**Background**

Parents of children from three years want a small home companion that tells stories, plays early-learning games and carries video calls. A phone app drives it from another room. The product is a tracked companion robot with a screen for a face and a head that nods.

**Goals**

- The face has a colour touch picture at least 95 mm wide, with camera, microphones and sound.
- It can face a child anywhere around it, and drives at 0.2 m/s or more.
- It notices a stair edge and stops before it.
- The head tips at least 20 degrees up and 5 down, stays put when power is off, and its drive survives a child pushing it.
- It runs three hours of mixed play on one charge, at 6 W on average.
- One large lit button on the front stops all motion, even if the software hangs.

**Constraints**

- Size: at most 260 mm wide, 180 long and 280 high, with the head at any angle. Mass: at most 1.8 kg, so that a child can carry it.
- Use: level indoor floors of wood, tile or short carpet.
- Charging: our 9.5 V, 1.5 A mains adapter with a 5.5 x 2.1 mm plug, and our dock, whose two contacts press from below, 36 mm apart.
- Safety: EN 71-1 and EN 62115. The battery may be reached only with a tool.
- Service: a complete track drive must come off with a screwdriver, leaving the body closed.
- Volume: 30,000 a year, at a middle price, so cost matters in every piece.
- Maker: an injection moulder that also assembles toys. Its tools take at most two side slides. Assembly is by hand, with no welding and no wet glue.

---

## Turning sets the drive load

At the 1.8 kg limit the robot weighs 17.7 N. To face a child it can pan its head or turn its whole body. A pan joint costs a fourth drive and twists the neck harness, while two separately driven tracks already turn on the spot. So the neck only nods.

Turning is then the hard case for the tracks. The wheels stand 76 mm apart and the belts' middles 161. If the end wheels carry everything at a friction of 0.8, the floor resists with 17.7 x 0.8 x 0.038 = 0.54 N m. That takes 0.54 / 0.161 = 3.35 N per belt, or 0.076 N m at the 22.6 mm radius of the belt's mid-line. A 110 mm wheelbase would be steadier, but needs 0.11 N m.

## Motors across the torso

A 25 mm gearmotor with encoder is 48 mm long. Inside a pod there is 46.5 mm between the track frame and its outer plate, so it does not fit there. Put directly on the wheel axle, 25 above the floor, its underside would hang at 12.5, well below the belly. I lay both motors crosswise in the torso, 36.5 above the floor, with their tails 13 mm apart.

A 15-tooth nylon pinion drives 36 teeth on the rear wheel, module 0.8. The motor's 225 rpm becomes 94 rpm, and 94 / 60 x 142 mm per turn gives 0.22 m/s. Its 0.04 N m becomes 0.096, or about 0.08 after losses, against the 0.076 needed. The peak is 0.3 N m: 0.3 / 0.0144 = 21 N on the teeth, or 18 MPa in the pinion over 5 mm of mesh. A case moulded on the track frame closes round the gears, with the wheel's own web as its lid.

## Belts that cannot walk off

A smooth belt would rely on friction and could creep sideways in every turn. The moulded rubber belts have 25 inner lugs that run in pockets between two acetal drums, so the lugs both drive and guide. The belt is moulded 4.8 mm short and fitted stretched. Each wheel turns in sintered bronze bushes on a fixed 4 mm steel pin held at both ends. A pair of rollers carries the middle of the lower run.

## A head that holds itself up

The head is estimated at 0.51 kg. With its centre some 40 mm ahead of the axis at full nod, it needs 0.51 x 9.81 x 0.04 = 0.20 N m. A spur gearmotor would let it sink without power, so I choose a worm gearmotor with a slip clutch. Its 0.125 N m goes through a 15-tooth pinion and a 48-tooth sector: 0.40 N m, or about 0.35 after losses, at 55 degrees a second. The clutch slips at 0.6 N m.

The controller allows 25 degrees up and 10 down. Solid stops follow 3 and 1.5 degrees later, on a horn of the neck frame. That frame is glass-filled nylon, because it carries the pivots, the sector and the stops on a slender tower. The pivots are turned stainless steel in acetal bushes.

## Shells that open sideways

A front and a rear head shell would be the obvious split. But the ear pockets, speaker bosses and shell screws all face sideways, and would need slides in both tools. Two side cups drawn sideways form them directly, with a crown and a chin panel between. The torso splits at its middle for the same reason.

Fixed to the torso halves alone, the two tracks would be joined only across a seam. So the pods' screws pass through tubes in the torso halves, which are clamped between, into one ABS chassis. It also takes the battery, the motion board and the neck.

At 30,000 a year, moulding suits nearly everything. Nearly all covers are ABS, while the head and track frames are PC-ABS. Outer shells have 2.4 mm walls. Snap hooks are formed past a panel's edge, without slides. Pod shells, covers, panels and outer plates fit the other side when turned half round, so one tool serves left and right; of the pod's pieces, only the track frames are handed. A stamped steel plate clamps the screen and spreads the heat of the 1.8 W processor module.

## Edges, button and battery

Four infrared floor sensors sit in the pod ends, screwed on 32.5 above the floor and leaning out 30 degrees. They see the floor 30 mm beyond the axles. At 0.22 m/s that leaves 30 / 220 = 0.14 s to react and stop.

The chest button puts the motor bridges to sleep by circuit alone, and five seconds of it reset the controller.

One 2.6 Ah cell holds 9.6 Wh, or 1.6 hours at 6 W. Two hold 19.2 Wh, or 3.2 hours. They lie low in the chassis, behind a belly cover with two captive screws. Screen, processor and camera take 3.2 W. Driving adds about 3.7 W, so the 6 W average supposes that the robot stands still for a good part of the time.

Cells, gearmotors, screen, camera, processor module, speakers and sensors are bought.

## Leads across moving things

The head's leads rise inside the neck tower and cross at the tilt axis, where nodding barely moves them. The floor sensors' leads cross above each belt in a trough on the track frame. They end in a plug that finds its socket as the pod goes on.

Each track motor's plug passes in and out of the torso with the motor. It reaches 15 mm behind the motor's axis, and its bent leads 3.4 more. A round hole for the motor alone ends at 12.8 and would hold them back by 5.6, so the openings in torso and chassis reach 19. Leads of 90 mm would do for the plug's place inside, but would bring it only some 10 mm out. To hold it 20 mm outside takes about 100. The leads are 140 mm long, and their slack lies folded behind the motors.

## Order of building

The chassis takes its sockets, motion board, neck frame and neck covers, then the sensor panel and torso. Each pod is built and tested on the bench, plugged to its motor's leads, which hang out of the torso, pushed on sideways and held by three screws. The head's core is lowered over the neck, the pivots go in through holes in the chin panel, and the side cups close over them. The battery and its cover come last. All 77 thread-forming screws are 2.6 mm.

For service, a pod's side panel pries off. Three screws behind it free the whole drive. The motor plug comes out with it and is pulled off by hand.

## Check against the brief

- Picture: met, 108 mm wide against 95; camera, microphones and speakers are fitted.
- Facing any way: the sums leave little margin at 1.8 kg; to be tested on carpet, with stronger gearmotors if these overheat.
- Speed: 0.22 m/s by calculation; to be tested under load.
- Stair edge: the 30 mm must cover the controller's delay and the braking, which are still to be worked out; then to be tested on dark and shiny floors.
- Tilt: met, 25 up and 10 down against 20 and 5. Holding without power: expected of the worm; to be tested.
- A child's push: within the range the clutch limits the teeth to 0.6 / 0.024 = 25 N, or 24 MPa in the pinion. At the end stops it no longer helps; the horn's strength has to be calculated, then tested.
- Three hours at 6 W: 3.2 hours on a new pack, with little reserve for ageing: below 18 of its 19.2 Wh it misses. It needs cells of higher capacity; to be tested.
- Button stop: to be tested with the controller halted.
- Size: met. Width is 232 of 260; with the head fully up, height is about 252 of 280 and length about 160 of 180.
- Mass: estimated at 1.5 kg; to be confirmed by weighing.
- Dock: met, with contacts 36 apart. Adapter: the socket is 5.5 x 2.1, but whether the plug's body passes the 10.5 mm hole in the torso isn't shown; its diameter must be asked of the buyer.
- Battery behind a tool: met. EN 71-1 and EN 62115: to be tested.
- Track removal: met; torso and belly cover stay closed, and the motor plug is pulled off outside.
- No welding, no wet glue: met; pads and gaskets are self-adhesive. Two slides: not shown; the toolmaker has to count them for each piece.
- Price: not costed.

Some weak spots stay open. A high head on a 76 mm wheelbase tips forward at roughly 18 degrees by estimate, so door sills are out unless the wheelbase grows; the brief asks only for level floors. The wheels have no seals, and carpet fibres can reach the bushes, so the hubs need a shield. At the driven wheel the belt's inner edge overhangs the drum by 6.5 mm, to make room for the gear; how far it bends under load needs a sum.

design.py (build123d, millimetres) builds the pieces and their assembly, and ends with product, the parts list, where each made piece names the folder of its shop programs. Its other words: bodies: what moves as one, the first standing still; joins: how the copies of a body hold; joints: a tree, each at 0 in the pose drawn; stops: copies that meet at the end of a range; couples: gears, screws, belts and cables; followers: pushed along until they touch; rolls: how it runs on the floor; cables: drawn only; order: each copy with the way it comes from, and how far; show: about six seconds of the product at work; along: threaded on before the wire is fixed; yearly: how many are made in a year; spec: the ratings, loads, sizes and flows of such a product; drives: what moves each axis. Part 1 of 3:

FILE: design.py
"""Tracked companion robot with a screen face: two rubber tracks and a head that nods."""

import math
from bisect import bisect
from functools import cache
from itertools import accumulate

from build123d import *


# ---------------------------------------------------------------- skins
# An outline is the control polygon of a closed spline across X; a row (x, y0, y1, z0, z1, outline) sizes it at one x.
HEAD_OUTLINE = ((-78, 8), (-78, 35), (-78, 64), (-77.5, 88), (-75, 97), (-60, 98), (-28, 97), (5, 95), (30, 93), (47, 89),
                (53, 74), (55, 52), (53, 28), (45, 6), (27, -10), (5, -12.5), (-25, -13), (-50, -12.5), (-66, -11), (-77, -6))
PAD_OUTLINE = ((-50, 31), (-51, 43), (-51, 56), (-51, 67), (-49, 74), (-40, 75), (-22, 75), (-4, 75), (10, 74), (19, 72),
               (22, 62), (22, 50), (22, 38), (20, 26), (13, 19), (2, 18), (-16, 18), (-32, 19), (-42, 20), (-48, 24))
HEAD_ROWS = ((0, -78.3, 55.3, -13.3, 98.3, HEAD_OUTLINE), (22, -78.2, 55.2, -13.2, 98.2, HEAD_OUTLINE), (43, -77.7, 54.6, -12.5, 97.5, HEAD_OUTLINE),
             (59, -77, 53.5, -10.5, 96.5, HEAD_OUTLINE), (71, -75, 52, -5, 93, HEAD_OUTLINE), (79.5, -68, 48, 3, 86, HEAD_OUTLINE),
             (82.4, -64, 41, 8, 83, HEAD_OUTLINE), (83.2, -59, 30, 12, 79.5, PAD_OUTLINE), (83.7, -55, 26, 14.5, 77.5, PAD_OUTLINE),
             (88.2, -50.5, 21.5, 18.5, 74, PAD_OUTLINE), (88.8, -47, 17, 21, 71.5, PAD_OUTLINE), (89, -38, 6, 28, 65, PAD_OUTLINE))
CHEST_OUTLINE = ((-52, 29), (-56, 39), (-55.7, 48), (-61.5, 55), (-59.5, 64), (-53, 84), (-45, 105), (-33, 116), (-17, 120), (8, 119),
                 (30, 118), (46, 108), (60, 90), (67, 62), (65, 36), (55, 22), (30, 19.5), (0, 19.5), (-26, 19.5), (-43, 21))
FLANK_OUTLINE = ((-52, 29), (-55, 38), (-55.5, 46), (-55.5, 53), (-54, 63), (-49, 82), (-41, 99), (-29, 108), (-14, 111), (8, 111.5),
                 (30, 111), (46, 105), (59, 89), (66, 62), (64, 36), (54, 22), (30, 19.5), (0, 19.5), (-26, 19.5), (-43, 21))
TORSO_ROWS = ((0, -61.6, 67.6, 19.1, 120.4, CHEST_OUTLINE), (11, -61.4, 67.4, 19.3, 120.2, CHEST_OUTLINE), (20, -60.7, 67, 19.6, 119.7, CHEST_OUTLINE),
              (26, -60.3, 66.7, 19.8, 119.2, CHEST_OUTLINE), (30, -54.8, 66.3, 20, 111.5, FLANK_OUTLINE), (35, -54.2, 65.6, 20.3, 110.9, FLANK_OUTLINE),
              (44, -52, 63.5, 21, 109, FLANK_OUTLINE), (48.7, -46, 60, 23, 103, FLANK_OUTLINE), (49.9, -40, 56, 27, 97, FLANK_OUTLINE),
              (50, -35, 53, 31, 93, FLANK_OUTLINE))
POD_FRONT = ((-25, 9), (-50, 9), (-65, 11), (-70.5, 25), (-71, 45), (-70, 63), (-62, 77), (-47, 83.5), (-20, 84.5))
POD_OUTLINE = (*POD_FRONT, *((-y, z) for y, z in POD_FRONT[::-1]))
POD_ROWS = tuple((x, -half, half, z0, z1, POD_OUTLINE) for x, half, z0, z1 in (
    (50, 50, 24, 67), (50.1, 57, 17, 73), (51.3, 65, 10.5, 79.5), (58, 69.3, 9.4, 82.2), (69, 70.8, 9, 83.2), (81, 71.4, 8.5, 83.8), (93, 70.8, 9.2, 82.8),
    (103, 69.6, 9.8, 80.3), (110.5, 66, 13.5, 76), (114, 58, 22, 69), (115.7, 42, 30, 60), (116.2, 22, 38, 52)))


@cache
def net(rows):
    """Closely spaced sections on a smooth curve that the rows steer. Rows that start at x = 0 are mirrored."""
    if rows[0][0] == 0:
        rows = (*((-r[0], *r[1:]) for r in rows[:0:-1]), *rows)
    keys = []
    for x, y0, y1, z0, z1, outline in rows:
        ys, zs = zip(*outline)
        keys.append([Vector(x, y0 + (y - min(ys)) * (y1 - y0) / (max(ys) - min(ys)), z0 + (z - min(zs)) * (z1 - z0) / (max(zs) - min(zs))) for y, z in outline])
    keys = [[2 * a - b for a, b in zip(*keys[:2])], *keys, [2 * b - a for a, b in zip(*keys[-2:])]]
    fine = []
    for k in range(len(keys) - 3):
        for t in (i / 24 for i in range(24 + (k == len(keys) - 4))):
            share = ((1 - t) ** 3, 3 * t**3 - 6 * t**2 + 4, -3 * t**3 + 3 * t**2 + 3 * t + 1, t**3)
            fine.append([sum((p * (s / 6) for p, s in zip(four, share)), Vector()) for four in zip(*keys[k:k + 4])])
    return fine


def section(fine, k, depth, flat):
    """The k-th section of a net, so far under the skin; flat: it stays in its plane."""
    row, points = fine[k], []
    for j, p in enumerate(row):
        if k in (0, len(fine) - 1):  # a flat end
            points.append(p - Vector(depth if k else -depth, 0, 0))
            continue
        before, after = (p - row[j - 1]).normalized(), (row[(j + 1) % len(row)] - p).normalized()
        out = (fine[k + 1][j] - fine[k - 1][j]).cross(before + after).normalized()
        mitre = 2 / (before + after).length
        points.append(p - Vector(0 if flat else out.X, out.Y * mitre, out.Z * mitre) * depth)
    return Wire([Edge.make_bspline(points, range(len(points) + 1), 3, periodic=True)])


@cache
def skin(rows, depth=0.0, x0=-200, x1=200, step=4):
    """The solid inside a skin between x0 and x1, lofted through its sections; with depth, the skin that lies so far under it."""
    fine = net(rows)
    inside = [k for k, row in enumerate(fine) if x0 <= row[0].X <= x1]
    run = [0, *accumulate(sum((b - a).length for a, b in zip(fine[k], fine[k + 1])) / len(fine[k]) for k in inside[:-1])]
    count = round(run[-1] / step)
    return Solid.make_loft([section(fine, inside[max(bisect(run, run[-1] * i / count + 1e-6) - 1, 0)], depth, i in (0, count)) for i in range(count + 1)])


def taper(rows, *ends):
    """The solid between two sections of a skin, each given by its x and its depth."""
    fine, rings = [row[3:] + row[:3] for row in net(rows)], []
    for x, depth in ends:
        k = bisect([row[0].X for row in fine], x)
        rings.append(Pos(x - fine[k][0].X, 0, 0) * section(fine, k, depth, True))
    return Solid.make_loft(rings, ruled=True)


def rebate_mouth(rows, edge):
    """The lead-in chamfer, 1 x 0.4, of a rebate that runs toward +X from a shell's edge."""
    return taper(rows, (edge - 0.5, REBATE_DEPTH - 0.6), (edge + 1.5, REBATE_DEPTH + 0.2))


def head_skin(depth=0.0):
    return skin(HEAD_ROWS, depth, 36, 200, 3)


def band_skin(depth=0.0):
    return skin(HEAD_ROWS, depth, -60, 60, 8)


def torso_skin(depth=0.0):
    return skin(TORSO_ROWS, depth, -8, 200, 3)


def chest_skin(depth=0.0):
    return skin(TORSO_ROWS, depth, -44, 44, 3)


def pod_skin(depth=0.0):
    return skin(POD_ROWS, depth)


def rect(u0, u1, v0, v1, radius=0):
    """The corners of a rectangle, each with its radius, counterclockwise."""
    return ((u0, v0, radius), (u1, v0, radius), (u1, v1, radius), (u0, v1, radius))


def both_sides(*half):
    """The corners of a symmetric outline, from those of its right half, bottom to top."""
    return (*half, *((-u, v, radius) for u, v, radius in half[::-1] if u))


# ---------------------------------------------------------------- mouldings in general
WALL = 2.4
DRAFT = 0.6
SHUT_OFF = 3  # draft of a notch's edge, along which a mould's halves shut on each other
CORNER = 1  # inside radius between two walls of 2; outside it is one wall more
SEAM = 0.25  # gap between two covers
LAP = 2.5  # a panel's flange reaches so far under its neighbour
REBATE_DEPTH, FLANGE_DEPTH = 1.1, 1.25  # under the skin
PILOT, CLEAR, BOSS_D, WELL_D, TUBE_D = 2.1, 2.9, 5.4, 5.6, 8.2  # for thread-forming screws of 2.6
PILOT_DEPTH, SEAT = 7, 2  # SEAT: plastic under a screw's head
POST_D, POST_CORE = 6.6, 3.4  # long bosses, and their cores
HOOK, EAR_HOOK = (3, 0.8, 35), (4, 1, 25)  # of a snap hook: half its width, its barb, and the slope of the barb that lets go
PRY_NOTCH, POCKET_WALL = (1, 6, 0.7), 2.6  # beside that hook: out from the seam, along it, and under the panel's edge; the wall round a panel's pocket
RAMP = 2.5  # leads a flange onto its ledge
SOCKET_SIZE = (9, 5)  # of the snap-in plugs and sockets
GATE_ROOM = 0.6  # in front of a neighbour's gate
BOARD = 1.6
FAR = 200  # beyond every skin

# ---------------------------------------------------------------- tracks
TRACK_X, BELT_WIDTH = 80.5, 43
STRETCH, END_PLAY = 1.2, 0.3  # the belt is moulded so much short at each wheel, which stretches it 1.6%; play on each side of a wheel
WHEEL_Y, WHEEL_Z = 38, 25
DRUM_R, DRUM_HALF, DRUM_WEB, HUB_END, DRUM_SCREW_R = 21.5, 21, 13, 16.5, 12.7
FLANGE = 2  # of a wheel's bush
BAND, RIBS, RIB_WIDTH = 2.2, 36, 4
POCKETS, LUGS, LUG_WIDTH, LUG_HEIGHT = 12, 25, 8, 2.3
ROLLER_R, ROLLER_END = 14.5, 14.5
GATE_RIB, GATE_INSET = 2.4, 2  # a rib inside a wheel's rim takes the gate, so far in from the belt
ROLLER_Z = WHEEL_Z - DRUM_R + ROLLER_R
PIN_D, PIN_LENGTH, PIN_X = 4, 50, 55.5  # ISO 2338
PIN_PRESS, PIN_SEAT, PIN_FUNNEL = 3.96, 4.06, 6.2  # a pin's seat in the track frame; its seat in the track plate
DRIVE_MODULE, BACKLASH, PINION_TEETH, PINION_WIDTH, WHEEL_TEETH = 0.8, 0.24, 15, 6, 36
GEAR_BORE = 22.6  # inside the ring of teeth on the gear drum
PINION_X = 58.5  # against the end of the shaft's flat; the gear drum's web keeps it there
MOTOR_Z = 36.5
MOTOR_Y = WHEEL_Y - math.sqrt((DRIVE_MODULE * (PINION_TEETH + WHEEL_TEETH) / 2) ** 2 - (MOTOR_Z - WHEEL_Z) ** 2)
MOTOR_D, MOTOR_HOLES, MOTOR_NOSE, SHAFT_D, SHAFT_FLAT, SHAFT_LENGTH = 25, 17, 7, 4, 3.5, 10  # face of a 25 mm gearmotor
MOTOR_ROOM = MOTOR_D + 0.6
PLUG_PASS_Y, PLUG_PASS_HALF = MOTOR_Y + 19, 5.2  # behind each motor, its plug and bent leads pass through torso and chassis
GEAR_CASE = ((53.9, 9.1, 15.8), (53.9, 43.9, 15.8), (9.2, 43.9, 7), (9.2, 31.3, 6), (31.4, 9.1, 15.8))  # inside; it keeps dirt from the gears and the belt off them
CASE_WALL, CASE_END = 1.2, 64.8  # it ends 0.7 short of the gear drum's web, which is its lid
FRAME_X, PLATE_X, PLATE = 54.5, 103, 2  # inner faces of the track frame and of its outer plate
FRAME_EDGE = both_sides((30, 14.4, 10), (47, 20, 6), (47, 62.5, 5))
TRACK_PLATE_EDGE = both_sides((12, 14, 10), (50, 18.7, 0), (60.4, 24.7, 0.8), (53.4, 36.8, 3), (47, 42, 3), (47, 62, 5))
AXLES = ((-WHEEL_Y, WHEEL_Z), (WHEEL_Y, WHEEL_Z), (0, ROLLER_Z))
TRACK_SCREWS = ((-24, 57), (24, 57), (-14, 36))
TRACK_POSTS = ((-42, 57), (42, 57), (0, 39))
POD_SCREWS, POD_BOSS = ((-33, 57), (33, 57), (-25, 32), (25, 32)), 3.6
ACCESS, ACCESS_D = sorted({(k * y, z) for y, z in TRACK_SCREWS for k in (-1, 1)}), 6  # behind the side panel, a driver reaches the screws that hold the whole pod
POD_SOCKET, POD_GATE = (13.5, 57), (0, 63.5)  # the floor sensors' plug finds its socket as the pod goes on
LEAD_TROUGH = ((-6.2, 52, 3.2), (21.2, 52, 3.2), (21.2, 61, 0), (19, 61, 0), (19, 54.2, CORNER), (-4, 54.2, CORNER), (-4, 61, 0), (-6.2, 61, 0))  # at its root; it carries their leads over the belt
FLOOR_SENSOR, SENSOR_BOSS, SENSOR_LEAN = (49, 32.5), 7.6, 30  # its screw; it leans out to see the floor 30 ahead of the axle
HOOD, HOOD_X, SENSOR_TAB = rect(8, 20.5, -3.5, 3.5), (-2, 1.6), 0.8  # its black hood, about that screw, ends at the pod's skin
FLOOR_SENSOR_SCREWS = tuple((k * FLOOR_SENSOR[0], FLOOR_SENSOR[1]) for k in (-1, 1))

# ---------------------------------------------------------------- pods
POD_SEAM = 81
BELT_NOTCH = rect(56, 105, -20, 21.5, 7)
BELT_GAP = 2  # from the fitted belt to the shells, behind the notch's corners
COVER_X0, COVER_X1, COVER_Z, COVER_LAP_Y = 63.5, 99, 65, 42
COVER = rect(COVER_X0, COVER_X1, COVER_Z, 110, 7)
PANEL_Y, PANEL_X, FLOOR = 55, 110, 1.8  # FLOOR: under an inlaid panel
SIDE_PANEL = both_sides((0, 26.3, 500), (PANEL_Y, 29.5, 11), (PANEL_Y, 63, 8), (0, 72, 280))
VENTS = tuple(rect(y - 1.2, y + 1.2, 31, 39.5, 1.1) for y in (-6.5, 0, 6.5))
PANEL_HOOKS = (((104.7, -PANEL_Y, 44.5), (0, -1, 0)), ((104.7, PANEL_Y, 44.5), (0, 1, 0)))

# ---------------------------------------------------------------- torso
TORSO_X = 50
TORSO_SCREWS = ((3, 57), (39, 50))
SHOULDER_SCREW = (9, 90)  # behind the flank insert, into the neck frame
CHASSIS_X, CHASSIS_BOSS_X, CHASSIS_Z, DECK_Z, SHELF_Z = 41, 45.7, 24.5, 64, 47
CHASSIS_FRONT, CHASSIS_REAR, SHELF_FRONT, SHELF_X = -26.5, 47, -48.5, 33
BATTERY, BATTERY_Y, BATTERY_Z = (68, 20, 37), -14, 23  # two 18650 cells
SOCKET = (-20, -30)  # the pack plugs in from below, behind the belly cover, with a finger's room on both sides
BELLY_X, BELLY_FRONT, BELLY_REAR, BELLY_SEAT = 36.5, -35, 48, 22
BELLY = both_sides((BELLY_X, BELLY_FRONT, 0), (BELLY_X, BELLY_REAR - 2, 1), (0, BELLY_REAR, 0))  # its rear edge leans for the torso's moulds
BELLY_GATE, SENSOR_GATE = (10, BELLY_FRONT), (-10, BELLY_FRONT - SEAM)  # each faces a notch in the other's edge, under the belly
BELLY_SCREWS, BELLY_TUBE_TOP, WASHER_Z = ((0, -30.7), (0, 26)), 31.5, 30.7  # a washer on each screw keeps it in the cover
JACK_FACE, JACK_FRONT, JACK_AXIS, JACK_HOLE = 58.8, 13.7, 6.5, 10.5  # DC socket 5.5 x 2.1 at the back: its face, from that to its rear pin, its axis over the board
JACK_TABS = (rect(-1.2, 1.2, -0.2, 0.2), rect(-1.2, 1.2, 5.8, 6.2), rect(-4.9, -4.5, 1.8, 4.2))  # about that pin
MOTION_BOARD, MOTION_Z = both_sides((33, -27, 2), (33, 49, 2), (7.5, 49, 1.5), (7.5, JACK_FACE - 0.8, 1)), 69
BATTERY_PLUG, DOCK_PLUG, OBSTACLE_PLUG, BUTTON_PLUG = (0, -21), (-16, -22), (11.5, -22), (20.5, -22)  # on the motion board
MOTOR_PLUG, FLOOR_PLUG, HEAD_PLUG, TILT_PLUG = (14.5, 44), (28, 9), (-7, 9), (7, 9)  # the first two on both sides
MOTION_SCREWS = tuple((x, y) for x in (-29, 29) for y in (-22, 43))
NECK_SCREWS, NECK_FOOT_Z, NECK_FOOT = tuple((x, y) for x in (-36.8, 36.8) for y in (-8, 26)), 86, 3.2
SENSOR_PANEL = rect(-34, 34, 0, 44, 8)
SENSOR_SCREWS, SENSOR_SEAT = ((-28, -42), (28, -42)), 26.5
CONTACTS, CONTACT_Z = ((-18, -42), (18, -42)), 21.5
EYES, EYE_SIZES = ((-4.3, 38.3), (4.3, 38.3)), (5.2, 3.6)
OBSTACLE_BOARD, OBSTACLE_Y = (-11, 11, 31, 44.8), -47.6
FLANK_Y, FLANK_TOP, FLANK_FOOT = 11, 94, 70
FLANK = tuple((FLANK_Y + y, z, r) for y, z, r in both_sides((40, FLANK_FOOT, 2), (32, FLANK_TOP, 5)))
FLANK_HOOKS = (*(((41.5, FLANK_Y + y, FLANK_TOP), (0, 0, 1)) for y in (-18, 18)), ((41.5, FLANK_Y, FLANK_FOOT), (0, 0, -1)))
CHEST = Location((0, -52.4, 83), (72, 0, 0))  # the button's middle; its z points out of the chest
STRIP_HALF, STRIP_END = 20.7, -9
STRIP = both_sides((STRIP_HALF, -STRIP_HALF, STRIP_HALF - 0.1), (STRIP_HALF, 70, 0))
STRIP_GATE = GATE_ROOM - STRIP_HALF - LAP  # on a flat at the foot of its flange
BUTTON_D, RING_D, CAP_D, BUTTON_TOP = 32, 23, 18.3, 2.5
CHEST_SLOT = rect(-5.8, 5.8, 21.8, 26.8, 2.3)
BUTTON_SEAT, BUTTON_BOARD_Z, BUTTON_TRAVEL = -5, -11, 1
RING_PEGS, PEG_HOLE = ((-12.6, 0), (12.6, 0)), 1.6  # they key the light ring in the board
BUTTON_SCREWS = ((-14, 17), (14, 17), (0, -20.3))

# ---------------------------------------------------------------- neck
PIVOT_Y, PIVOT_Z, DRAWN_TILT, TILT_DOWN, TILT_UP = 9, 133, 12, 10, 25
HEAD = Location((0, PIVOT_Y, PIVOT_Z), (-DRAWN_TILT, 0, 0))  # the head's pieces are drawn about its pivot
NECK_R, NECK_X, BARREL_ROOM = 22, 29.5, 22.3
TOWER_X, TOWER_Y, TOWER_TOP = 20.4, 9, 148
STOP_TILT, STOP_Y, STOP_Z = TILT_UP + 3, -22, 34  # looking up, the head frame's crossbar meets the neck frame's horn here
NOD_TILT, NOD_PIN_X, NOD_PIN_LENGTH = TILT_DOWN + 1.5, -38, 22  # looking down, a pin at that height meets the horn's back
PEGS, PIVOT_BOSS_D, PIVOT_D, PIVOT_X = ((0, -12), (0, 12)), 9, 6, 26.6
NOTCH_ANGLE = 43  # the barrel is open above this, inside the head
MODULE, SECTOR_TEETH, SECTOR_X0, SECTOR_X1 = 1, 48, 21.7, 25.3  # teeth of the whole wheel
TILT_AXIS = MODULE * (PINION_TEETH + SECTOR_TEETH) / 2
TILT_MOTOR_X, TILT_PINION_X, TILT_SCREWS = 36.5, 20.5, ((-13, TILT_AXIS), (13, 17.5))
CHEEK_X0, CHEEK_X1, HUB_X, HUB_R = 30.1, 32.6, 34, 21

# ---------------------------------------------------------------- head
HEAD_SEAM, NAPE_Z, CROWN_LEAN = 43, 44, 15
BEZEL = both_sides((60, 2, 7), (60, 31.5, 1.5), (66.5, 34, 2.5), (66.5, 61, 2.5), (60, 63.5, 1.5), (60, 91.5, 7), (0, 93.8, 600))
BEZEL_FRONT, BEZEL_FLOOR, BEZEL_BACK, BEZEL_RIM = -79.6, -72, -70, 3.2
SCREEN, SCREEN_Z, PICTURE = (120.7, 4.6, 75.8), 46, (108, 68)  # a 5 inch panel of 800 x 480
CAMERA_Z, CAMERA_SIDE, LENS_D, LENS_Y = 87.4, 6.5, 4, -76.2  # the lens stands forward in a turret, to see past the rim
BEZEL_SCREWS = ((-52, 5.2), (52, 5.2), (-40, 86.8), (40, 86.8))
STEEL, STEEL_Y, TAB_Z, TAB_END, TAB_WIDTH = 1, -64, -3, -53.3, 12  # the pressure plate
FOAM, BEZEL_SEAT = 2, 1.8  # the foam is squeezed to 1.4
CHIN_SCREWS, PLUG_Z, PLUG_HEIGHT = ((-38.5, -58), (38.5, -58)), -11, 3.7  # a white plug hides each
RECESS_TOP, RECESS_LIP = 7, ((-14, 12), (-12.5, 7.2), (-11, 4.5), (-9, 2.4), (-6, 0.7), (-3, 0))  # the front lip is rounded: so far forward at each height
ANTENNA = rect(-30, 5, 27, 36, 1)  # on the recess' roof, 90 behind the pressure plate
HEAD_SLOT, HEAD_SLOT_X = rect(-6, 8, 82, 83.4, 0.6), 78.9
NECK_OPENING = rect(-35.5, 35.5, -23.5, 23.5, 2)
HEAD_FRAME_Y, FRAME_FOOT, CHEEK_HEEL = -48, 12, -44.7  # the head frame's plate: its face, its lower edge, and where the cheeks' lower edges start to lean
MAIN_BOARD, MAIN_Y = (-48, 48, 14, 78), -55.9
MAIN_SCREWS = tuple((x, z) for x in (-44, 44) for z in (20, 72))
HARNESS_PLUG, SPEAKER_PLUG, MIC_PLUG = (-7, 52), (44, 56), (44, 36)  # on the main board, the last two on both sides
TOUCH_X, ANTENNA_PLUG = 17, (-18, 70)  # sockets on the main board, the second on its back
EARTH_FINGER = (19, 73.5)  # on the main board; it presses on the pressure plate
MODULE_SIDE, MODULE_HEIGHT, MODULE_Z = 40.5, 2.8, 46  # the processor module
EAR_Y, EAR_Z, EAR_X, EAR_TOP, EAR_FOOT = -17, 47, 85.5, 69.7, 24.3
EAR = ((-43.5, EAR_FOOT, 22), (2.5, EAR_FOOT, 1.5), (10, 38, 15), (10, EAR_TOP, 22), (-43.5, EAR_TOP, 22))
EAR_HOOKS = (((78.5, EAR_Y, EAR_TOP), (0, 0, 1)), ((78.5, EAR_Y, EAR_FOOT), (0, 0, -1)))
EAR_GATE = ((EAR_X, EAR[2][0], 45), (0, 1, 0))  # on its rear edge
MIC, MIC_BOOT_D = (-1.5, 30.5), 7.5
SHELL_SCREWS, SHELL_SCREW_X = ((EAR_Y - 20.5, EAR_Z), (EAR_Y + 20.5, EAR_Z)), 44
SPIGOT_D, SPIGOT_LENGTH, SPIGOT_ANGLE = 4.4, 2, 28  # the cone on each post, which finds the shell's tube
SPEAKER_D, SPEAKER_RIM, RETAINER_R, RETAINER_DROP = 28, 1.1, 19.5, 6.2
SOUND_D, GASKET, GASKET_FITTED = 24, 1, 0.7
RETAINER_SCREWS = tuple((EAR_Y + k * RETAINER_R * math.sqrt(0.5), EAR_Z + k * RETAINER_R * math.sqrt(0.5)) for k in (-1, 1))


# ---------------------------------------------------------------- features
def spot(axis, u, v, level):
    return Vector({"X": (level, u, v), "Y": (u, level, v), "Z": (u, v, level)}[axis])


def polar(radius, degrees):
    return radius * math.cos(math.radians(degrees)), radius * math.sin(math.radians(degrees))


def contour(corners, level=0, axis="Z", grow=0.0):
    """Lines and arcs round the corners (u, v, radius), grown all round, in a plane across the axis."""
    points, turns = [Vector(u, v) for u, v, _ in corners], []
    for k, p in enumerate(points):
        a, b = (p - points[k - 1]).normalized(), (points[(k + 1) % len(points)] - p).normalized()
        turn = math.atan2(a.cross(b).Z, a.dot(b))
        out = Vector((a + b).Y, -(a + b).X).normalized()
        p, way = p + out * (grow / math.cos(turn / 2)), math.copysign(1, turn)
        radius = corners[k][2] and max(corners[k][2] + grow * way, 0.3)
        leg, sag = radius * math.tan(abs(turn) / 2), radius * (1 / math.cos(turn / 2) - 1)
        turns.append([spot(axis, q.X, q.Y, level) for q in (p - a * leg, p - out * (way * sag), p + b * leg)])
    edges = []
    for k, turn in enumerate(turns):
        edges.append(Edge.make_line(turns[k - 1][2], turn[0]))
        edges += [Edge.make_three_point_arc(*turn)] if corners[k][2] else []
    return Wire(edges)


def block(corners, start, end, axis="X", draft=0.0, grow=0.0):
    """An outline extruded from start to end; with draft, it narrows toward the end."""
    first = contour(corners, start, axis, grow)
    if not draft:
        return Solid.extrude(Face(first), spot(axis, 0, 0, end - start))
    return Solid.make_loft([first, contour(corners, end, axis, grow - abs(end - start) * math.tan(math.radians(draft)))], ruled=True)


def box(x0=-FAR, x1=FAR, y0=-FAR, y1=FAR, z0=-FAR, z1=FAR):
    return block(rect(y0, y1, z0, z1), x0, x1)


def rounded(solid, radius, where):
    """The solid with those edges rounded whose middles pass the test."""
    return solid.fillet(radius, [edge for edge in solid.edges() if where(edge.center())])


def pins(places, d, tip, root, axis="X", draft=DRAFT):
    """Bosses or holes of diameter d at the tip, which widen by the draft toward the root."""
    length, planes = abs(root - tip), [Plane(spot(axis, *place, tip), z_dir=spot(axis, 0, 0, root - tip)) for place in places]
    if not draft:
        return [Solid.make_cylinder(d / 2, length, plane) for plane in planes]
    return [Solid.make_cone(d / 2, d / 2 + length * math.tan(math.radians(draft)), length, plane) for plane in planes]


def holes(places, d, start, end, axis="X"):
    return pins(places, d, start, end, axis, 0)


def pilots(places, mouth, bottom, axis="X"):
    """Holes for thread-forming screws, with draft."""
    return pins(places, PILOT - lean(abs(mouth - bottom)), bottom, mouth, axis)


def cut(*tools):
    add(list(tools), mode=Mode.SUBTRACT)


def turned(*points):
    """A profile of (radius, height) points, to revolve about Z."""
    return Face(Wire.make_polygon([(r, 0, z) for r, z in points]))


def turned_round(*points):
    """The same, where a third number rounds that corner."""
    return Face(contour([(*point, 0)[:3] for point in points], 0, "Y"))


def lean(length, degrees=DRAFT):
    return length * math.tan(math.radians(degrees))


def ledge(inner, start, way, tip, end):
    """A rib along X that carries a panel's flange, with a ramp beyond its tip. It stands where the ray from start meets the inner skin, at the foot of the rebate."""
    point, normal = min(inner.find_intersection_points(Axis(start, way)), key=lambda hit: -(hit[0] - Vector(start)).dot(Vector(way)))
    out, ramp = Vector(0, normal.Y, normal.Z).normalized(), math.copysign(RAMP, tip - end)
    rib = block(rect(-0.6, 0.6, -3.2, 3), end, tip + ramp, draft=DRAFT, grow=lean(abs(tip + ramp - end)))
    rib -= block(((point.X, -0.05, 0), (tip, -0.05, 0), (tip + 2 * ramp, -3, 0), (tip + 2 * ramp, 5, 0), (point.X, 5, 0)), -3, 3, "Y")
    return Location((0, point.Y, point.Z), (math.degrees(math.atan2(-out.Y, out.Z)), 0, 0)) * rib


def lead_in(places, d, mouth, way, size=0.5, axis="X"):
    """The chamfer of a hole of diameter d, which runs that way from its mouth."""
    return pins(places, d - 0.2, mouth + way * (size + 0.1), mouth - way * 0.1, axis, 45)


def round_socket(grow=0.0, u=0, v=0):
    wide, thick = SOCKET_SIZE
    return rect(u - wide / 2 - grow, u + wide / 2 + grow, v - thick / 2 - grow, v + thick / 2 + grow)


def hook_frame(at, out):
    return Plane(at, x_dir=out, z_dir=(1, 0, 0)).location


def barbs(places, size=HOOK):
    """Each hook's frame, and the slope of its barb's back: square, but sloped on the last, where a blade pries the panel off."""
    return [(hook_frame(*place), math.tan(math.radians(size[2])) * (place == places[-1])) for place in places]


def hooks(places, root, size=HOOK):
    """Snap hooks that hang from a panel's edge, from x = root to their catch, with a barb and a lead-in."""
    made, (half, high, _) = [], size
    for frame, slope in barbs(places, size):
        arm = Solid.make_loft([contour(rect(-1, 0, 0.2 - half, half - 0.2), -1.1 - high), contour(rect(-1.25, -0.1, -half, half), root - frame.position.X)], ruled=True)
        barb = ((-0.5, -1.1 - high, 0), (0, -1.1 - high, 0), (high, -0.6, 0), (high, (SEAM - high) * slope, 0), (-0.5, (0.5 + SEAM) * slope, 0))
        made.append(frame * (arm + block(barb, 0.6 - half, half - 0.6, "Y")))
    return made


def catches(places, root, size=HOOK):
    """The walls behind a pocket that the hooks' barbs catch under."""
    return [hook_frame(at, out) * block(rect(SEAM, 2, -size[0] - 1, size[0] + 1), root - at[0], 0.05, "Z", DRAFT) for at, out in places]


def hook_slots(places, root, size=HOOK):
    return [hook_frame(at, out) * block(rect(-1.3 - size[1], SEAM, -size[0] - 0.4, size[0] + 0.4), 0, root - at[0], "Z") for at, out in places]


def pry_notch(places, floor, size=HOOK):
    """Lets a blade under the panel's edge, beside the hook that lets go."""
    (at, out), (wide, long, deep) = places[-1], PRY_NOTCH
    return hook_frame(at, out) * block(rect(-2, SEAM + wide, size[0] + 1.6, size[0] + 1.6 + long), floor - deep - at[0], floor + 8 - at[0], "Z", -1)


def gate_room(at, out, wide=5):
    """Widens the seam round a panel in front of its gate, so that the vestige stands free."""
    return hook_frame(at, out) * block(rect(-1, GATE_ROOM, -wide / 2, wide / 2, 0.4), 0, 8, "Z", -1)


def teeth(count, module, first=0, last=None):
    """The edges of involute teeth, 20 degrees, from tooth first to tooth last; tooth 0 points along X."""
    pitch = module * count / 2
    base, root, tip = pitch * math.cos(math.radians(20)), pitch - 1.25 * module, pitch + module
    involute = lambda r: math.degrees(math.sqrt((r / base) ** 2 - 1) - math.acos(base / r))
    half = lambda r: math.degrees((math.pi * module - BACKLASH) / 4 / pitch) + involute(pitch) - involute(max(r, base))
    low, step, edges = max(base, root), 360 / count, []
    for k in range(first, count if last is None else last + 1):
        for side in (-1, 1):
            flank = [polar(r, k * step + side * half(r)) for r in (low, (low + tip) / 2 - 0.15, tip)]
            edges.append(Edge.make_three_point_arc(*flank))
            edges += [Edge.make_line(polar(root, k * step + side * half(root)), flank[0])] if root < base else []
        edges.append(Edge.make_line(*(polar(tip, k * step + side * half(tip)) for side in (-1, 1))))
        edges += [Edge.make_line(polar(root, k * step + half(root)), polar(root, (k + 1) * step - half(root)))] if k != last else []
    return Wire(edges)


# ---------------------------------------------------------------- pods
def pod_windows():
    """The belt's notch and the opening of the top cover."""
    return [block(BELT_NOTCH, -FAR, FAR, "Y"), block(COVER, -FAR, FAR, "Y", grow=SEAM)]


def belt_room(side):
    """What the fitted belt sweeps round both wheels, with its gap; side: -1 for the inner shell, 1 for the outer."""
    r, end = WHEEL_Z + BELT_GAP, BELT_WIDTH / 2 + BELT_GAP
    room = Solid.revolve(turned_round((0, 0), (r + lean(end), 0), (r, end, BELT_GAP), (0, end)), 360, Axis.Z)
    return [Location((TRACK_X, y, z), (0, 90 * side, 0)) * room for y, z in AXLES[:2]]


def cover_lap(grow=0.0):
    return block(rect(COVER_X0 - LAP, COVER_X1 + LAP, -COVER_LAP_Y, COVER_LAP_Y), COVER_Z, FAR, "Z", grow=grow)


def cover_ledges(lap, tip, end):
    return [ledge(pod_skin(WALL), (lap, y, 50), (0, 0, 1), tip, end) for y in (-33, -11, 11, 33)]


def make_pod_inner_shell():
    ledges = cover_ledges(COVER_X0 - LAP - SEAM, COVER_X0, TORSO_X)
    with BuildPart() as shell:
        add(pod_skin() - box(x0=POD_SEAM - SEAM / 2))
        add(pod_skin(FLANGE_DEPTH) & box(POD_SEAM - 1, POD_SEAM + LAP))  # lip
        gate = block(rect(COVER_X0 - LAP - GATE_ROOM, COVER_X0, -5, 5), COVER_Z, FAR, "Z")  # room for the top cover's gate
        room = pod_skin(WALL) + (pod_skin(REBATE_DEPTH) & (cover_lap(SEAM) + gate))
        cut(room - ledges)
        cut(*(window - ledges for window in pod_windows()))
        cut(*belt_room(-1))
        inside, half = TORSO_X + 2 * WALL, MOTOR_ROOM / 2 + 0.2
        cut(block(rect(-MOTOR_Y - half, MOTOR_Y + half, MOTOR_Z - half, MOTOR_Z + half, half - 0.4), 0, inside))  # motor and plug pass on either side
        cut(*holes(TRACK_SCREWS[:2], WELL_D, 0, inside), *(block(round_socket(0.4, k * POD_SOCKET[0], POD_SOCKET[1]), 0, inside) for k in (-1, 1)))
    return shell.part


def sensor_frame(end, side=1):
    """On the track plate's outer face, at a floor sensor's screw; its x points where the sensor looks."""
    return Plane((side * (PLATE_X + PLATE), end * FLOOR_SENSOR[0], FLOOR_SENSOR[1]), x_dir=(0, *polar(1, end * SENSOR_LEAN - 90)), z_dir=(side, 0, 0)).location


def sensor_notches():
    return [sensor_frame(end) * block(rect(HOOD[0][0], 2 * HOOD[1][0], HOOD[0][1], HOOD[2][1]), HOOD_X[1] + 0.4, HOOD_X[0] - 4, "Z", -1, 0.4) for end in (-1, 1)]


def make_pod_outer_shell():
    ledges, rim = cover_ledges(COVER_X1 + LAP + SEAM, COVER_X1, 116), POD_SEAM + SEAM / 2
    with BuildPart() as shell:
        add(pod_skin() - box(x1=rim))
        room = pod_skin(WALL) + (pod_skin(REBATE_DEPTH) & (cover_lap(SEAM) + box(POD_SEAM - 1, POD_SEAM + LAP + SEAM)))
        room -= [block(SIDE_PANEL, PANEL_X - FLOOR, 120, draft=-1, grow=POCKET_WALL), *catches(PANEL_HOOKS, PANEL_X), *ledges]
        cut(room)
        cut(rebate_mouth(POD_ROWS, rim))
        cut(*(window - ledges for window in pod_windows()), *sensor_notches())
        cut(*belt_room(1))
        cut(block(SIDE_PANEL, PANEL_X, 120, draft=-1, grow=SEAM), *hook_slots(PANEL_HOOKS, PANEL_X + 1), pry_notch(PANEL_HOOKS, PANEL_X), gate_room(*panel_gate(), 6))  # pocket of the side panel
        cut(*holes(POD_SCREWS, CLEAR, PLATE_X, 120), *holes(ACCESS, ACCESS_D, PLATE_X, 120), block(rect(-8, 8, 30.5, 40, 1), PLATE_X, 120))
    return shell.part


def make_pod_top_cover():
    with BuildPart() as cover:
        add(pod_skin() & block(COVER, -FAR, FAR, "Y"))
        add(pod_skin(FLANGE_DEPTH) & cover_lap())
        cut(pod_skin(WALL))
    return cover.part


def panel_gate():
    """In the middle of the side panel's lower edge."""
    return (PANEL_X, 0, contour(SIDE_PANEL).bounding_box().min.Y), (0, 0, -1)


def make_pod_side_panel():
    with BuildPart() as panel:
        add(pod_skin() & block(SIDE_PANEL, PANEL_X, 120, draft=1))
        cut(pod_skin(FLOOR) & block(SIDE_PANEL, PANEL_X - 1, 120, draft=1, grow=-1.5))
        cut(*(block(vent, PANEL_X, 120) for vent in VENTS))
        add(hooks(PANEL_HOOKS, PANEL_X + 1))
    return panel.part


# ---------------------------------------------------------------- tracks
@cache
def make_track_frame_left():
    face, wheel_end, roller_end = FRAME_X + PLATE, TRACK_X - HUB_END - FLANGE - END_PLAY, TRACK_X - ROLLER_END - END_PLAY
    with BuildPart() as frame:
        add(block(FRAME_EDGE, FRAME_X, face))
        add(block(GEAR_CASE, CASE_END, face, draft=-DRAFT, grow=CASE_WALL))
        cut(block(GEAR_CASE, face + 1.4, CASE_END, draft=-DRAFT), block(GEAR_CASE, face, face + 1.4) & block(FRAME_EDGE, face, CASE_END, grow=-1.5))
        add(block(LEAD_TROUGH, face, PLATE_X - SEAM, draft=DRAFT))
        add(pins(AXLES[:2], 8, wheel_end, face) + pins(AXLES[2:], 7.6, roller_end, face))
        add(pins(TRACK_POSTS, POST_D, PLATE_X - 0.6, face) + pins(TRACK_POSTS, POST_D - 1.2, PLATE_X, PLATE_X - 0.6, draft=45))
        add(pins(TRACK_SCREWS[:2], TUBE_D, TORSO_X + WALL, FRAME_X) + pins(TRACK_SCREWS[2:], TUBE_D, TORSO_X, FRAME_X))  # feet
        add(pins(TRACK_SCREWS, WELL_D - 0.3, CHASSIS_BOSS_X + SEAT + 0.4, FRAME_X))  # spigots
        cut(*holes(AXLES, PIN_PRESS, PIN_X, PIN_X + 3), *pins(AXLES, PIN_PRESS, PIN_X + 3, TRACK_X), *lead_in(AXLES[:2], PIN_D, wheel_end, -1, 0.3), *lead_in(AXLES[2:], PIN_D, roller_end, -1, 0.3))
        cut(*pins(TRACK_SCREWS, CLEAR - 0.1, FRAME_X, 40), *holes(TRACK_SCREWS, CLEAR - 0.1, FRAME_X, face))
        cut(*pilots(TRACK_POSTS, PLATE_X, PLATE_X - PILOT_DEPTH), *pins(TRACK_POSTS, POST_CORE, PLATE_X - PILOT_DEPTH, FRAME_X))
        cut(*holes([(MOTOR_Y, MOTOR_Z)], MOTOR_NOSE + 0.1, FRAME_X, face), block(round_socket(0.1, *POD_SOCKET), FRAME_X, face))
        cut(*holes([(MOTOR_Y + k * MOTOR_HOLES / 2, MOTOR_Z) for k in (-1, 1)], 3.3, FRAME_X, face))
    return frame.part


def mirrored(piece):
    with BuildPart() as other:
        add(piece.mirror(Plane.YZ))
    return other.part


def make_track_frame_right():
    return mirrored(make_track_frame_left())


def make_track_plate():
    back, wheel_end, roller_end = PLATE_X + PLATE, TRACK_X + HUB_END + FLANGE + END_PLAY, TRACK_X + ROLLER_END + END_PLAY
    collars, collar_d, collar_end, funnel = TRACK_POSTS[:2], POST_D + 0.2, PLATE_X - 3, (PIN_FUNNEL - PIN_SEAT) / 2
    with BuildPart() as plate:
        add(block(TRACK_PLATE_EDGE, PLATE_X, back))
        add(pins(AXLES[:2], 8.2, wheel_end, PLATE_X) + pins(AXLES[2:], 7.6, roller_end, PLATE_X) + pins(collars, collar_d + 2.6, collar_end, PLATE_X))
        add(pins(AXLES, 6.2, PIN_X + PIN_LENGTH + 1.6, back) + pins(FLOOR_SENSOR_SCREWS, BOSS_D, back - SENSOR_BOSS, PLATE_X))
        add(pins(POD_SCREWS, BOSS_D, PANEL_X - FLOOR, back) + pins(POD_SCREWS, BOSS_D, back - POD_BOSS, PLATE_X))
        cut(*pins(AXLES, PIN_SEAT, PIN_X + PIN_LENGTH + 0.4, TRACK_X), *lead_in(AXLES[:2], PIN_SEAT, wheel_end, 1, funnel), *lead_in(AXLES[2:], PIN_SEAT, roller_end, 1, funnel))
        cut(*pins(collars, collar_d, PLATE_X, collar_end), *lead_in(collars, collar_d, collar_end, 1), *holes(TRACK_POSTS, CLEAR, PLATE_X, back), *holes(ACCESS, ACCESS_D, PLATE_X, back))
        cut(*pilots(POD_SCREWS, PANEL_X - FLOOR, back - POD_BOSS), *pilots(FLOOR_SENSOR_SCREWS, back, back - SENSOR_BOSS))
        cut(block(rect(-3.5, 3.5, 53, 70, 3), PLATE_X, back), *(sensor_frame(end) * block(HOOD, -PLATE, 0, "Z", grow=0.1) for end in (-1, 1)))  # for the sensors' leads; their hoods key in these notches
    return plate.part


DRUM_SPLIT = LUG_WIDTH / 2 + 0.3  # the two drums of a wheel meet beside the lugs
DRUM_SCREWS = ((0, -DRUM_SCREW_R), (0, DRUM_SCREW_R))


def drum(start, end):
    """The profile that all drums share: rim, web, hub and bush seat. z = 0 is the belt's middle."""
    web = DRUM_WEB + 2
    edge = (DRUM_R - lean(end - start), end)
    rim = [edge, (DRUM_R - 2 + lean(end - web), end), (DRUM_R - 2, web, CORNER)] if end > web else [(*edge, CORNER + 2)]
    return turned_round((2.35, start), (3.8, start), (4, DRUM_WEB - 1, CORNER), (5.8, DRUM_WEB, CORNER), (DRUM_R - 2.1, DRUM_WEB, CORNER), (DRUM_R - 1.9, start), (DRUM_R, start), *rim,
                        (6, web, CORNER / 2), (6, HUB_END), (4.3, HUB_END), (3.97, HUB_END - 0.3), (3.97, HUB_END - 2.2), (2.15, HUB_END - 2.2))


def gate_rib(radius, end, web):
    return pins([(radius - GATE_INSET, 0)], GATE_RIB, end, web - 0.5, "Z")


def lug_pockets():
    return [Rot(0, 0, (k + 0.5) * 360 / POCKETS) * block(rect(DRUM_R - 3.5, DRUM_R + 2, -2.7, 2.7), -DRUM_SPLIT - 1, DRUM_SPLIT, "Z", SHUT_OFF) for k in range(POCKETS)]


def make_wheel_drum():
    """The outer half of every wheel; the belt's lugs lie in its pockets."""
    with BuildPart() as half:
        revolve(drum(-DRUM_SPLIT, DRUM_HALF), Axis.Z)
        cut(*lug_pockets())
        add(pins(DRUM_SCREWS, TUBE_D, -DRUM_SPLIT, DRUM_WEB, "Z") + gate_rib(DRUM_R, DRUM_HALF, DRUM_WEB + 2))
        cut(*pins(DRUM_SCREWS, WELL_D, SEAT - DRUM_SPLIT, DRUM_HALF, "Z"), *holes(DRUM_SCREWS, CLEAR, -DRUM_SPLIT, 0, "Z"))
    return half.part


def inner_drum(end):
    with BuildPart() as half:
        revolve(drum(DRUM_SPLIT, end), Axis.Z)
        add(pins(DRUM_SCREWS, BOSS_D, DRUM_SPLIT, DRUM_WEB, "Z"))
        cut(*pilots(DRUM_SCREWS, DRUM_SPLIT, DRUM_WEB, "Z"))
    return half.part


def make_idler_drum():
    with BuildPart() as half:
        add([inner_drum(DRUM_HALF), *gate_rib(DRUM_R, DRUM_HALF, DRUM_WEB + 2)])
    return half.part


def make_gear_drum():
    web = DRUM_WEB + 2
    with BuildPart() as half:
        with BuildSketch(Plane.XY.offset(web)):
            add(Face(teeth(WHEEL_TEETH, DRIVE_MODULE)))
        extrude(amount=DRUM_HALF - web)
        revolve(turned_round((0, web), (GEAR_BORE / 2, web, CORNER), (GEAR_BORE / 2 + lean(DRUM_HALF - web), DRUM_HALF), (0, DRUM_HALF)), Axis.Z, mode=Mode.SUBTRACT)
        add(inner_drum(web))
    return half.part


def make_road_roller():
    web, inner = ROLLER_END - 6, LUG_WIDTH / 2 + 0.6
    with BuildPart() as roller:
        revolve(turned_round((2.2, 0.1), (3.6, 0.1), (3.75, web, CORNER), (ROLLER_R - 1.9, web, CORNER), (ROLLER_R - 1.8, inner), (ROLLER_R - 0.07, inner), (ROLLER_R, web + 1),
                             (ROLLER_R - 0.07, ROLLER_END), (ROLLER_R - 1.8, ROLLER_END), (ROLLER_R - 1.9, web + 2, CORNER), (3.75, web + 2, CORNER), (3.65, ROLLER_END), (2.16, ROLLER_END),
                             (2.08, web + 3.8), (2.08, web - 1.8)), Axis.Z)
        add(gate_rib(ROLLER_R, ROLLER_END, web + 2))
    return roller.part


def plain_pinion(module):
    with BuildPart() as pinion:
        with BuildSketch():
            add(Face(teeth(PINION_TEETH, module)))
        extrude(amount=PINION_WIDTH)
        with BuildSketch():  # D bore: the flat carries the torque
            Circle(SHAFT_D / 2 - 0.02)
            with Locations((SHAFT_FLAT - SHAFT_D / 2 - 0.02 + 1, 0)):
                Rectangle(2, SHAFT_D, mode=Mode.SUBTRACT)
        extrude(amount=PINION_WIDTH, mode=Mode.SUBTRACT)
    return pinion.part


def make_drive_pinion():
    return plain_pinion(DRIVE_MODULE)


def make_pinion():
    with BuildPart() as pinion:
        add(plain_pinion(MODULE))
        revolve(turned((3.5, 2.2), (4.8, 2.2), (4.9, PINION_WIDTH), (3.4, PINION_WIDTH)), Axis.Z, mode=Mode.SUBTRACT)
    return pinion.part


def round_belt(share, straight):
    """A place on the belt's inner face, with x pointing outward. share: of the way round, from the rear; straight: one run's share."""
    arc = 0.5 - straight
    half, share = divmod((share + arc / 2) % 1, 0.5)
    angle = min(share / arc, 1) * 180 - 90
    u, v = polar(DRUM_R, angle)
    return Rot(0, 0, 180 * half) * Location((u + (WHEEL_Y - STRETCH) * (1 - 2 * max(share - arc, 0) / straight), v, 0), (0, 0, angle))


def make_track_belt():
    rib, run = WHEEL_Z - DRUM_R, 2 * (WHEEL_Y - STRETCH)
    with BuildPart() as belt:
        with BuildSketch():
            SlotCenterToCenter(run, 2 * (DRUM_R + BAND))
            with Locations(*(round_belt(k / RIBS, run / (2 * run + 2 * math.pi * WHEEL_Z)) for k in range(RIBS))):
                add(Face(contour(((1, -RIB_WIDTH / 2 - 0.6, 0), (rib, -RIB_WIDTH / 2 + 0.3, 0.5), (rib, RIB_WIDTH / 2 - 0.3, 0.5), (1, RIB_WIDTH / 2 + 0.6, 0)))))
            SlotCenterToCenter(run, 2 * DRUM_R, mode=Mode.SUBTRACT)
        extrude(amount=BELT_WIDTH / 2, both=True)
        with BuildSketch():  # lugs, at one pitch along the middle of the band, which keeps its length as it bends
            with Locations(*(round_belt(k / LUGS, run / (2 * run + 2 * math.pi * (DRUM_R + BAND / 2))) for k in range(LUGS))):
                Polygon((1, -2.2), (1, 2.2), (-LUG_HEIGHT, 1.1), (-LUG_HEIGHT, -1.1), align=None)
        extrude(amount=LUG_WIDTH / 2, both=True)
    return belt.part


# ---------------------------------------------------------------- torso
def barrel_room():
    """Room for the neck's barrel, and slots for its tower and for the head's cheeks."""
    return [*holes([(PIVOT_Y, PIVOT_Z)], 2 * BARREL_ROOM, NECK_X + 0.4, -2 * LAP),
            *(block(rect(PIVOT_Y - half, PIVOT_Y + half, 100, PIVOT_Z), x, -2 * LAP, draft=-SHUT_OFF) for half, x in ((11.7, 27), (7.1, CHEEK_X1 + 0.6)))]


def strip_window(grow, end=PIVOT_Y):
    """The chest strip's outline, which runs up into the barrel's room."""
    return (CHEST * block(STRIP, -45, 70, "Z", DRAFT, grow + lean(45))) & box(y1=end)


def flank_gate(way=1):
    """At a lower corner of the flank insert, behind the pod."""
    return (TORSO_X - FLOOR, FLANK_Y + way * (contour(FLANK).bounding_box().max.X - FLANK_Y), FLANK_FOOT + FLANK[0][2]), (0, way, 0)


def torso_windows():
    """The openings for chest strip, neck, sensor panel, belly cover and charging plug."""
    r, jack = JACK_HOLE / 2, MOTION_Z + BOARD + JACK_AXIS
    return [strip_window(SEAM), *barrel_room(), block(SENSOR_PANEL, -FAR, BELLY_FRONT, "Y", grow=SEAM), block(BELLY, 0, 30, "Z", grow=SEAM),
            block(rect(-3 * r, r, jack - r, jack + r, r - 0.1), JACK_FACE - 5, FAR, "Y")]

@cache
def torso_half(lip):
    """A half toward +X. Along the seam the left one has a lip, and the right one a rebate that takes it."""
    wells, out, lap = (*TRACK_SCREWS, *TORSO_SCREWS), (CHEST * Pos(0, 0, 1)).position - CHEST.position, STRIP_HALF + LAP + SEAM
    ledges = [ledge(torso_skin(WALL), (CHEST * Pos(x, up, -24)).position, out, x - LAP, TORSO_X) for x, up in ((math.sqrt(lap**2 - 12**2), -12), (lap, 12), (lap, 38))]
    floor = TORSO_X - FLOOR
    with BuildPart() as half:
        add(torso_skin() - box(x1=SEAM / 2))
        if lip:
            add(torso_skin(FLANGE_DEPTH) & box(-LAP, 1))
        rebates = strip_window(LAP + SEAM) if lip else strip_window(LAP + SEAM) + box(-1, LAP + SEAM)
        room = torso_skin(WALL) + (torso_skin(REBATE_DEPTH) & rebates)
        room -= [block(FLANK, floor - FLOOR, FAR, grow=POCKET_WALL), *catches(FLANK_HOOKS, floor), *ledges,
                 *pins(wells, TUBE_D, CHASSIS_BOSS_X, TORSO_X), *pins([SHOULDER_SCREW], TUBE_D, PIVOT_X, floor)]
        cut(room)
        cut(taper(TORSO_ROWS, (-LAP - 0.5, WALL - 0.2), (SEAM / 2, WALL - 0.1)) if lip else rebate_mouth(TORSO_ROWS, SEAM / 2))
        cut(*(window - ledges for window in torso_windows()))
        cut(block(FLANK, floor, FAR, grow=SEAM), *hook_slots(FLANK_HOOKS, TORSO_X), pry_notch(FLANK_HOOKS, floor))  # pocket of the flank insert
        cut(gate_room(*flank_gate(1 if lip else -1), 3))
        cut(*holes(wells, WELL_D, CHASSIS_BOSS_X + SEAT, FAR), *holes(wells, CLEAR, CHASSIS_X, FAR))
        cut(*pins([SHOULDER_SCREW], WELL_D, PIVOT_X + SEAT, floor), *holes([SHOULDER_SCREW], CLEAR, PIVOT_X, floor))
        cut(block(rect(MOTOR_Y, PLUG_PASS_Y, MOTOR_Z - PLUG_PASS_HALF, MOTOR_Z + PLUG_PASS_HALF, 1), CHASSIS_X, FAR))  # the motor's plug
        cut(*holes([(MOTOR_Y, MOTOR_Z)], MOTOR_ROOM, CHASSIS_X, FAR), block(round_socket(0.4, *POD_SOCKET), CHASSIS_X, FAR), *holes([POD_GATE], 5, TORSO_X - GATE_ROOM, FAR))
    return half.part


def make_torso_half_left():
    return torso_half(True)


def make_torso_half_right():
    return mirrored(torso_half(False))


def make_flank_insert():
    with BuildPart() as insert:
        add(block(FLANK, TORSO_X - FLOOR, TORSO_X))
        chamfer(insert.faces().sort_by(Axis.X)[-1].edges(), 0.4)
        add(hooks(FLANK_HOOKS, TORSO_X - FLOOR + 0.5))
    return insert.part


def make_chest_strip():
    """Drawn about the button's middle."""
    here = CHEST.inverse()
    with BuildPart() as strip:
        add(here * (chest_skin() & strip_window(0, STRIP_END)))
        add(here * (chest_skin(FLANGE_DEPTH) & strip_window(LAP, STRIP_END)) & box(y0=STRIP_GATE))
        cut(here * chest_skin(WALL) - [*pins([(0, 0)], BUTTON_D + 4, BUTTON_SEAT, 2, "Z"), *pins(BUTTON_SCREWS, BOSS_D, BUTTON_BOARD_Z, 2, "Z")])
        cut(*pins([(0, 0)], BUTTON_D + 0.15, BUTTON_SEAT - 1, 5, "Z", 1.2), *pilots(BUTTON_SCREWS, BUTTON_BOARD_Z, -2.6, "Z"))
        cut(block(CHEST_SLOT, -10, 5, "Z") - here * chest_skin(0.9))  # the shallow slot over the button
    return strip.part


def make_button_surround():
    r, top = BUTTON_D / 2, BUTTON_TOP
    with BuildPart() as surround:
        revolve(turned((RING_D / 2 + 0.1, top), (RING_D / 2 + 0.1, top - 1.5), (r - 2.6, top - 1.5), (r - 1.6, top - 2.4), (r - 1.45, BUTTON_SEAT - 1.2), (r + 1.3, BUTTON_SEAT - 1.2),
                       (r + 1.3, BUTTON_SEAT), (r, BUTTON_SEAT), (r - 0.1, top - 1.4), (r - 2, top)), Axis.Z)
        fillet([e for e in surround.edges().filter_by(GeomType.CIRCLE) if e.radius > r - 2.1 and e.arc_center.Z > top - 1.45], 1.2)
    return surround.part


def make_light_ring():
    bore, top = CAP_D / 2 + 0.2, BUTTON_TOP - 0.1
    with BuildPart() as ring:
        revolve(turned((bore, top), (bore, -0.5), (11.6, -0.5), (11.8, BUTTON_BOARD_Z), (13.4, BUTTON_BOARD_Z), (13.2, BUTTON_TOP - 1.5), (RING_D / 2, BUTTON_TOP - 1.5), (RING_D / 2, top)), Axis.Z)
        add(holes(RING_PEGS, PEG_HOLE - 0.2, BUTTON_BOARD_Z - BOARD + 0.2, BUTTON_BOARD_Z, "Z"))
    return ring.part


SWITCH_HEIGHT = 4.7  # of its 5; the cap holds it 0.3 into its stroke of 1.3, so nothing rattles


def make_button_cap():
    r, top, foot = CAP_D / 2, BUTTON_TOP, BUTTON_BOARD_Z + SWITCH_HEIGHT
    with BuildPart() as cap:
        revolve(turned((0, foot), (1.1, foot), (1.2, top - 1.5), (r - 1.4, top - 1.5), (r - 1.35, -1.7), (r + 1.4, -1.7), (r + 1.4, -0.5), (r, -0.5),
                       (r - 0.04, top - 0.4), (r - 0.5, top), (0, top)), Axis.Z)
    return cap.part


def eyes(end):
    return [holes([eye], d, -70, end, "Y")[0] for eye, d in zip(EYES, EYE_SIZES)]


def gate_notch(x, y):
    return block(rect(x - 3.5, x + 3.5, y - GATE_ROOM, y + GATE_ROOM, 0.2), 0, 30, "Z")


def make_sensor_panel():
    x0, x1, z0, z1 = OBSTACLE_BOARD
    guides = [block(rect(k * x1 - 1.5, k * x1 + 1.5, -70, OBSTACLE_Y + BOARD + 1.6), 20, z1 - 4, "Z", DRAFT) for k in (-1, 1)]
    blind = block(rect(-0.8, 0.8, -70, OBSTACLE_Y - 0.2), 20, z1 - 3, "Z", DRAFT)  # between emitter and receiver
    with BuildPart() as panel:
        add(chest_skin() & block(SENSOR_PANEL, -FAR, BELLY_FRONT - SEAM, "Y"))
        add(pins(CONTACTS, 7, CONTACT_Z, CONTACT_Z + 4, "Z"))
        cut(chest_skin(WALL) - [*guides, blind, *pins(SENSOR_SCREWS, TUBE_D, SENSOR_SEAT + SEAT, 15, "Z"), *pins(CONTACTS, 6.4, CONTACT_Z + 6, 15, "Z")])
        cut(block(rect(x0, x1, OBSTACLE_Y, OBSTACLE_Y + BOARD), z0, z1, "Z", -DRAFT, 0.1))  # slot of the obstacle board
        cut(*pins(SENSOR_SCREWS, WELL_D, SENSOR_SEAT, 15, "Z"), *holes(SENSOR_SCREWS, CLEAR, 15, 35, "Z"), *holes(CONTACTS, 2.485, 15, 35, "Z"))
        cut(*eyes(OBSTACLE_Y - 2), gate_notch(*BELLY_GATE))
    return panel.part


CONTACT_PROFILE = ((0, -1), (1.8, -0.95), (2.5, -0.7), (2.75, -0.3), (2.75, 0), (1.45, 0), (1.25, 0.2), (1.25, 8.1), (0.95, 8.5), (0, 8.5))


def make_charging_contact():
    with BuildPart() as contact:
        revolve(turned(*CONTACT_PROFILE), Axis.Z)
    return contact.part


def make_belly_cover():
    with BuildPart() as cover:
        add(chest_skin() & block(BELLY, 0, 30, "Z"))
        ribs = [block(rect(x - 0.7, x + 0.7, BATTERY_Y - 9, BATTERY_Y + 9), 15, BATTERY_Z, "Z", DRAFT) for x in (-22, 0, 22)]
        add(pins(BELLY_SCREWS, TUBE_D - 0.2, BELLY_TUBE_TOP, BELLY_SEAT, "Z"))
        cut(chest_skin(WALL) - [*ribs, *pins(BELLY_SCREWS, TUBE_D - 0.2, BELLY_TUBE_TOP, 15, "Z")])
        cut(*holes(BELLY_SCREWS, WELL_D, 15, BELLY_SEAT, "Z"), *holes(BELLY_SCREWS, CLEAR, 15, BELLY_TUBE_TOP, "Z"))
        cut(gate_notch(*SENSOR_GATE))
        cut(*pins(BELLY_SCREWS, 5.2, BELLY_SEAT + SEAT, BELLY_TUBE_TOP, "Z"))  # the washer travels in this, until the screw is out of its post
    return cover.part


def chassis_posts():
    """Bosses that hang under deck and shelf: places, diameter, the level of their tips, and of what they hang from."""
    return ((SENSOR_SCREWS, POST_D, SENSOR_SEAT + SEAT, SHELF_Z), (BELLY_SCREWS[:1], 7.2, BELLY_TUBE_TOP, SHELF_Z), (BELLY_SCREWS[1:], 7.2, BELLY_TUBE_TOP, DECK_Z))


def pod_socket_window(side):
    return block(round_socket(0.1, *POD_SOCKET), side * (CHASSIS_X - 2.7), side * CHASSIS_BOSS_X)


def shelf_side():
    """The shelf's section, with a radius on both sides of its root."""
    root, top, under = CHASSIS_FRONT + 0.05, SHELF_Z, SHELF_Z - 2
    return ((-FAR, under, 0), (root, under, CORNER), (root, under - 2, 0), (0, under - 2, 0), (0, top + 2, 0), (root, top + 2, 0), (root, top, CORNER), (-FAR, top, 0))
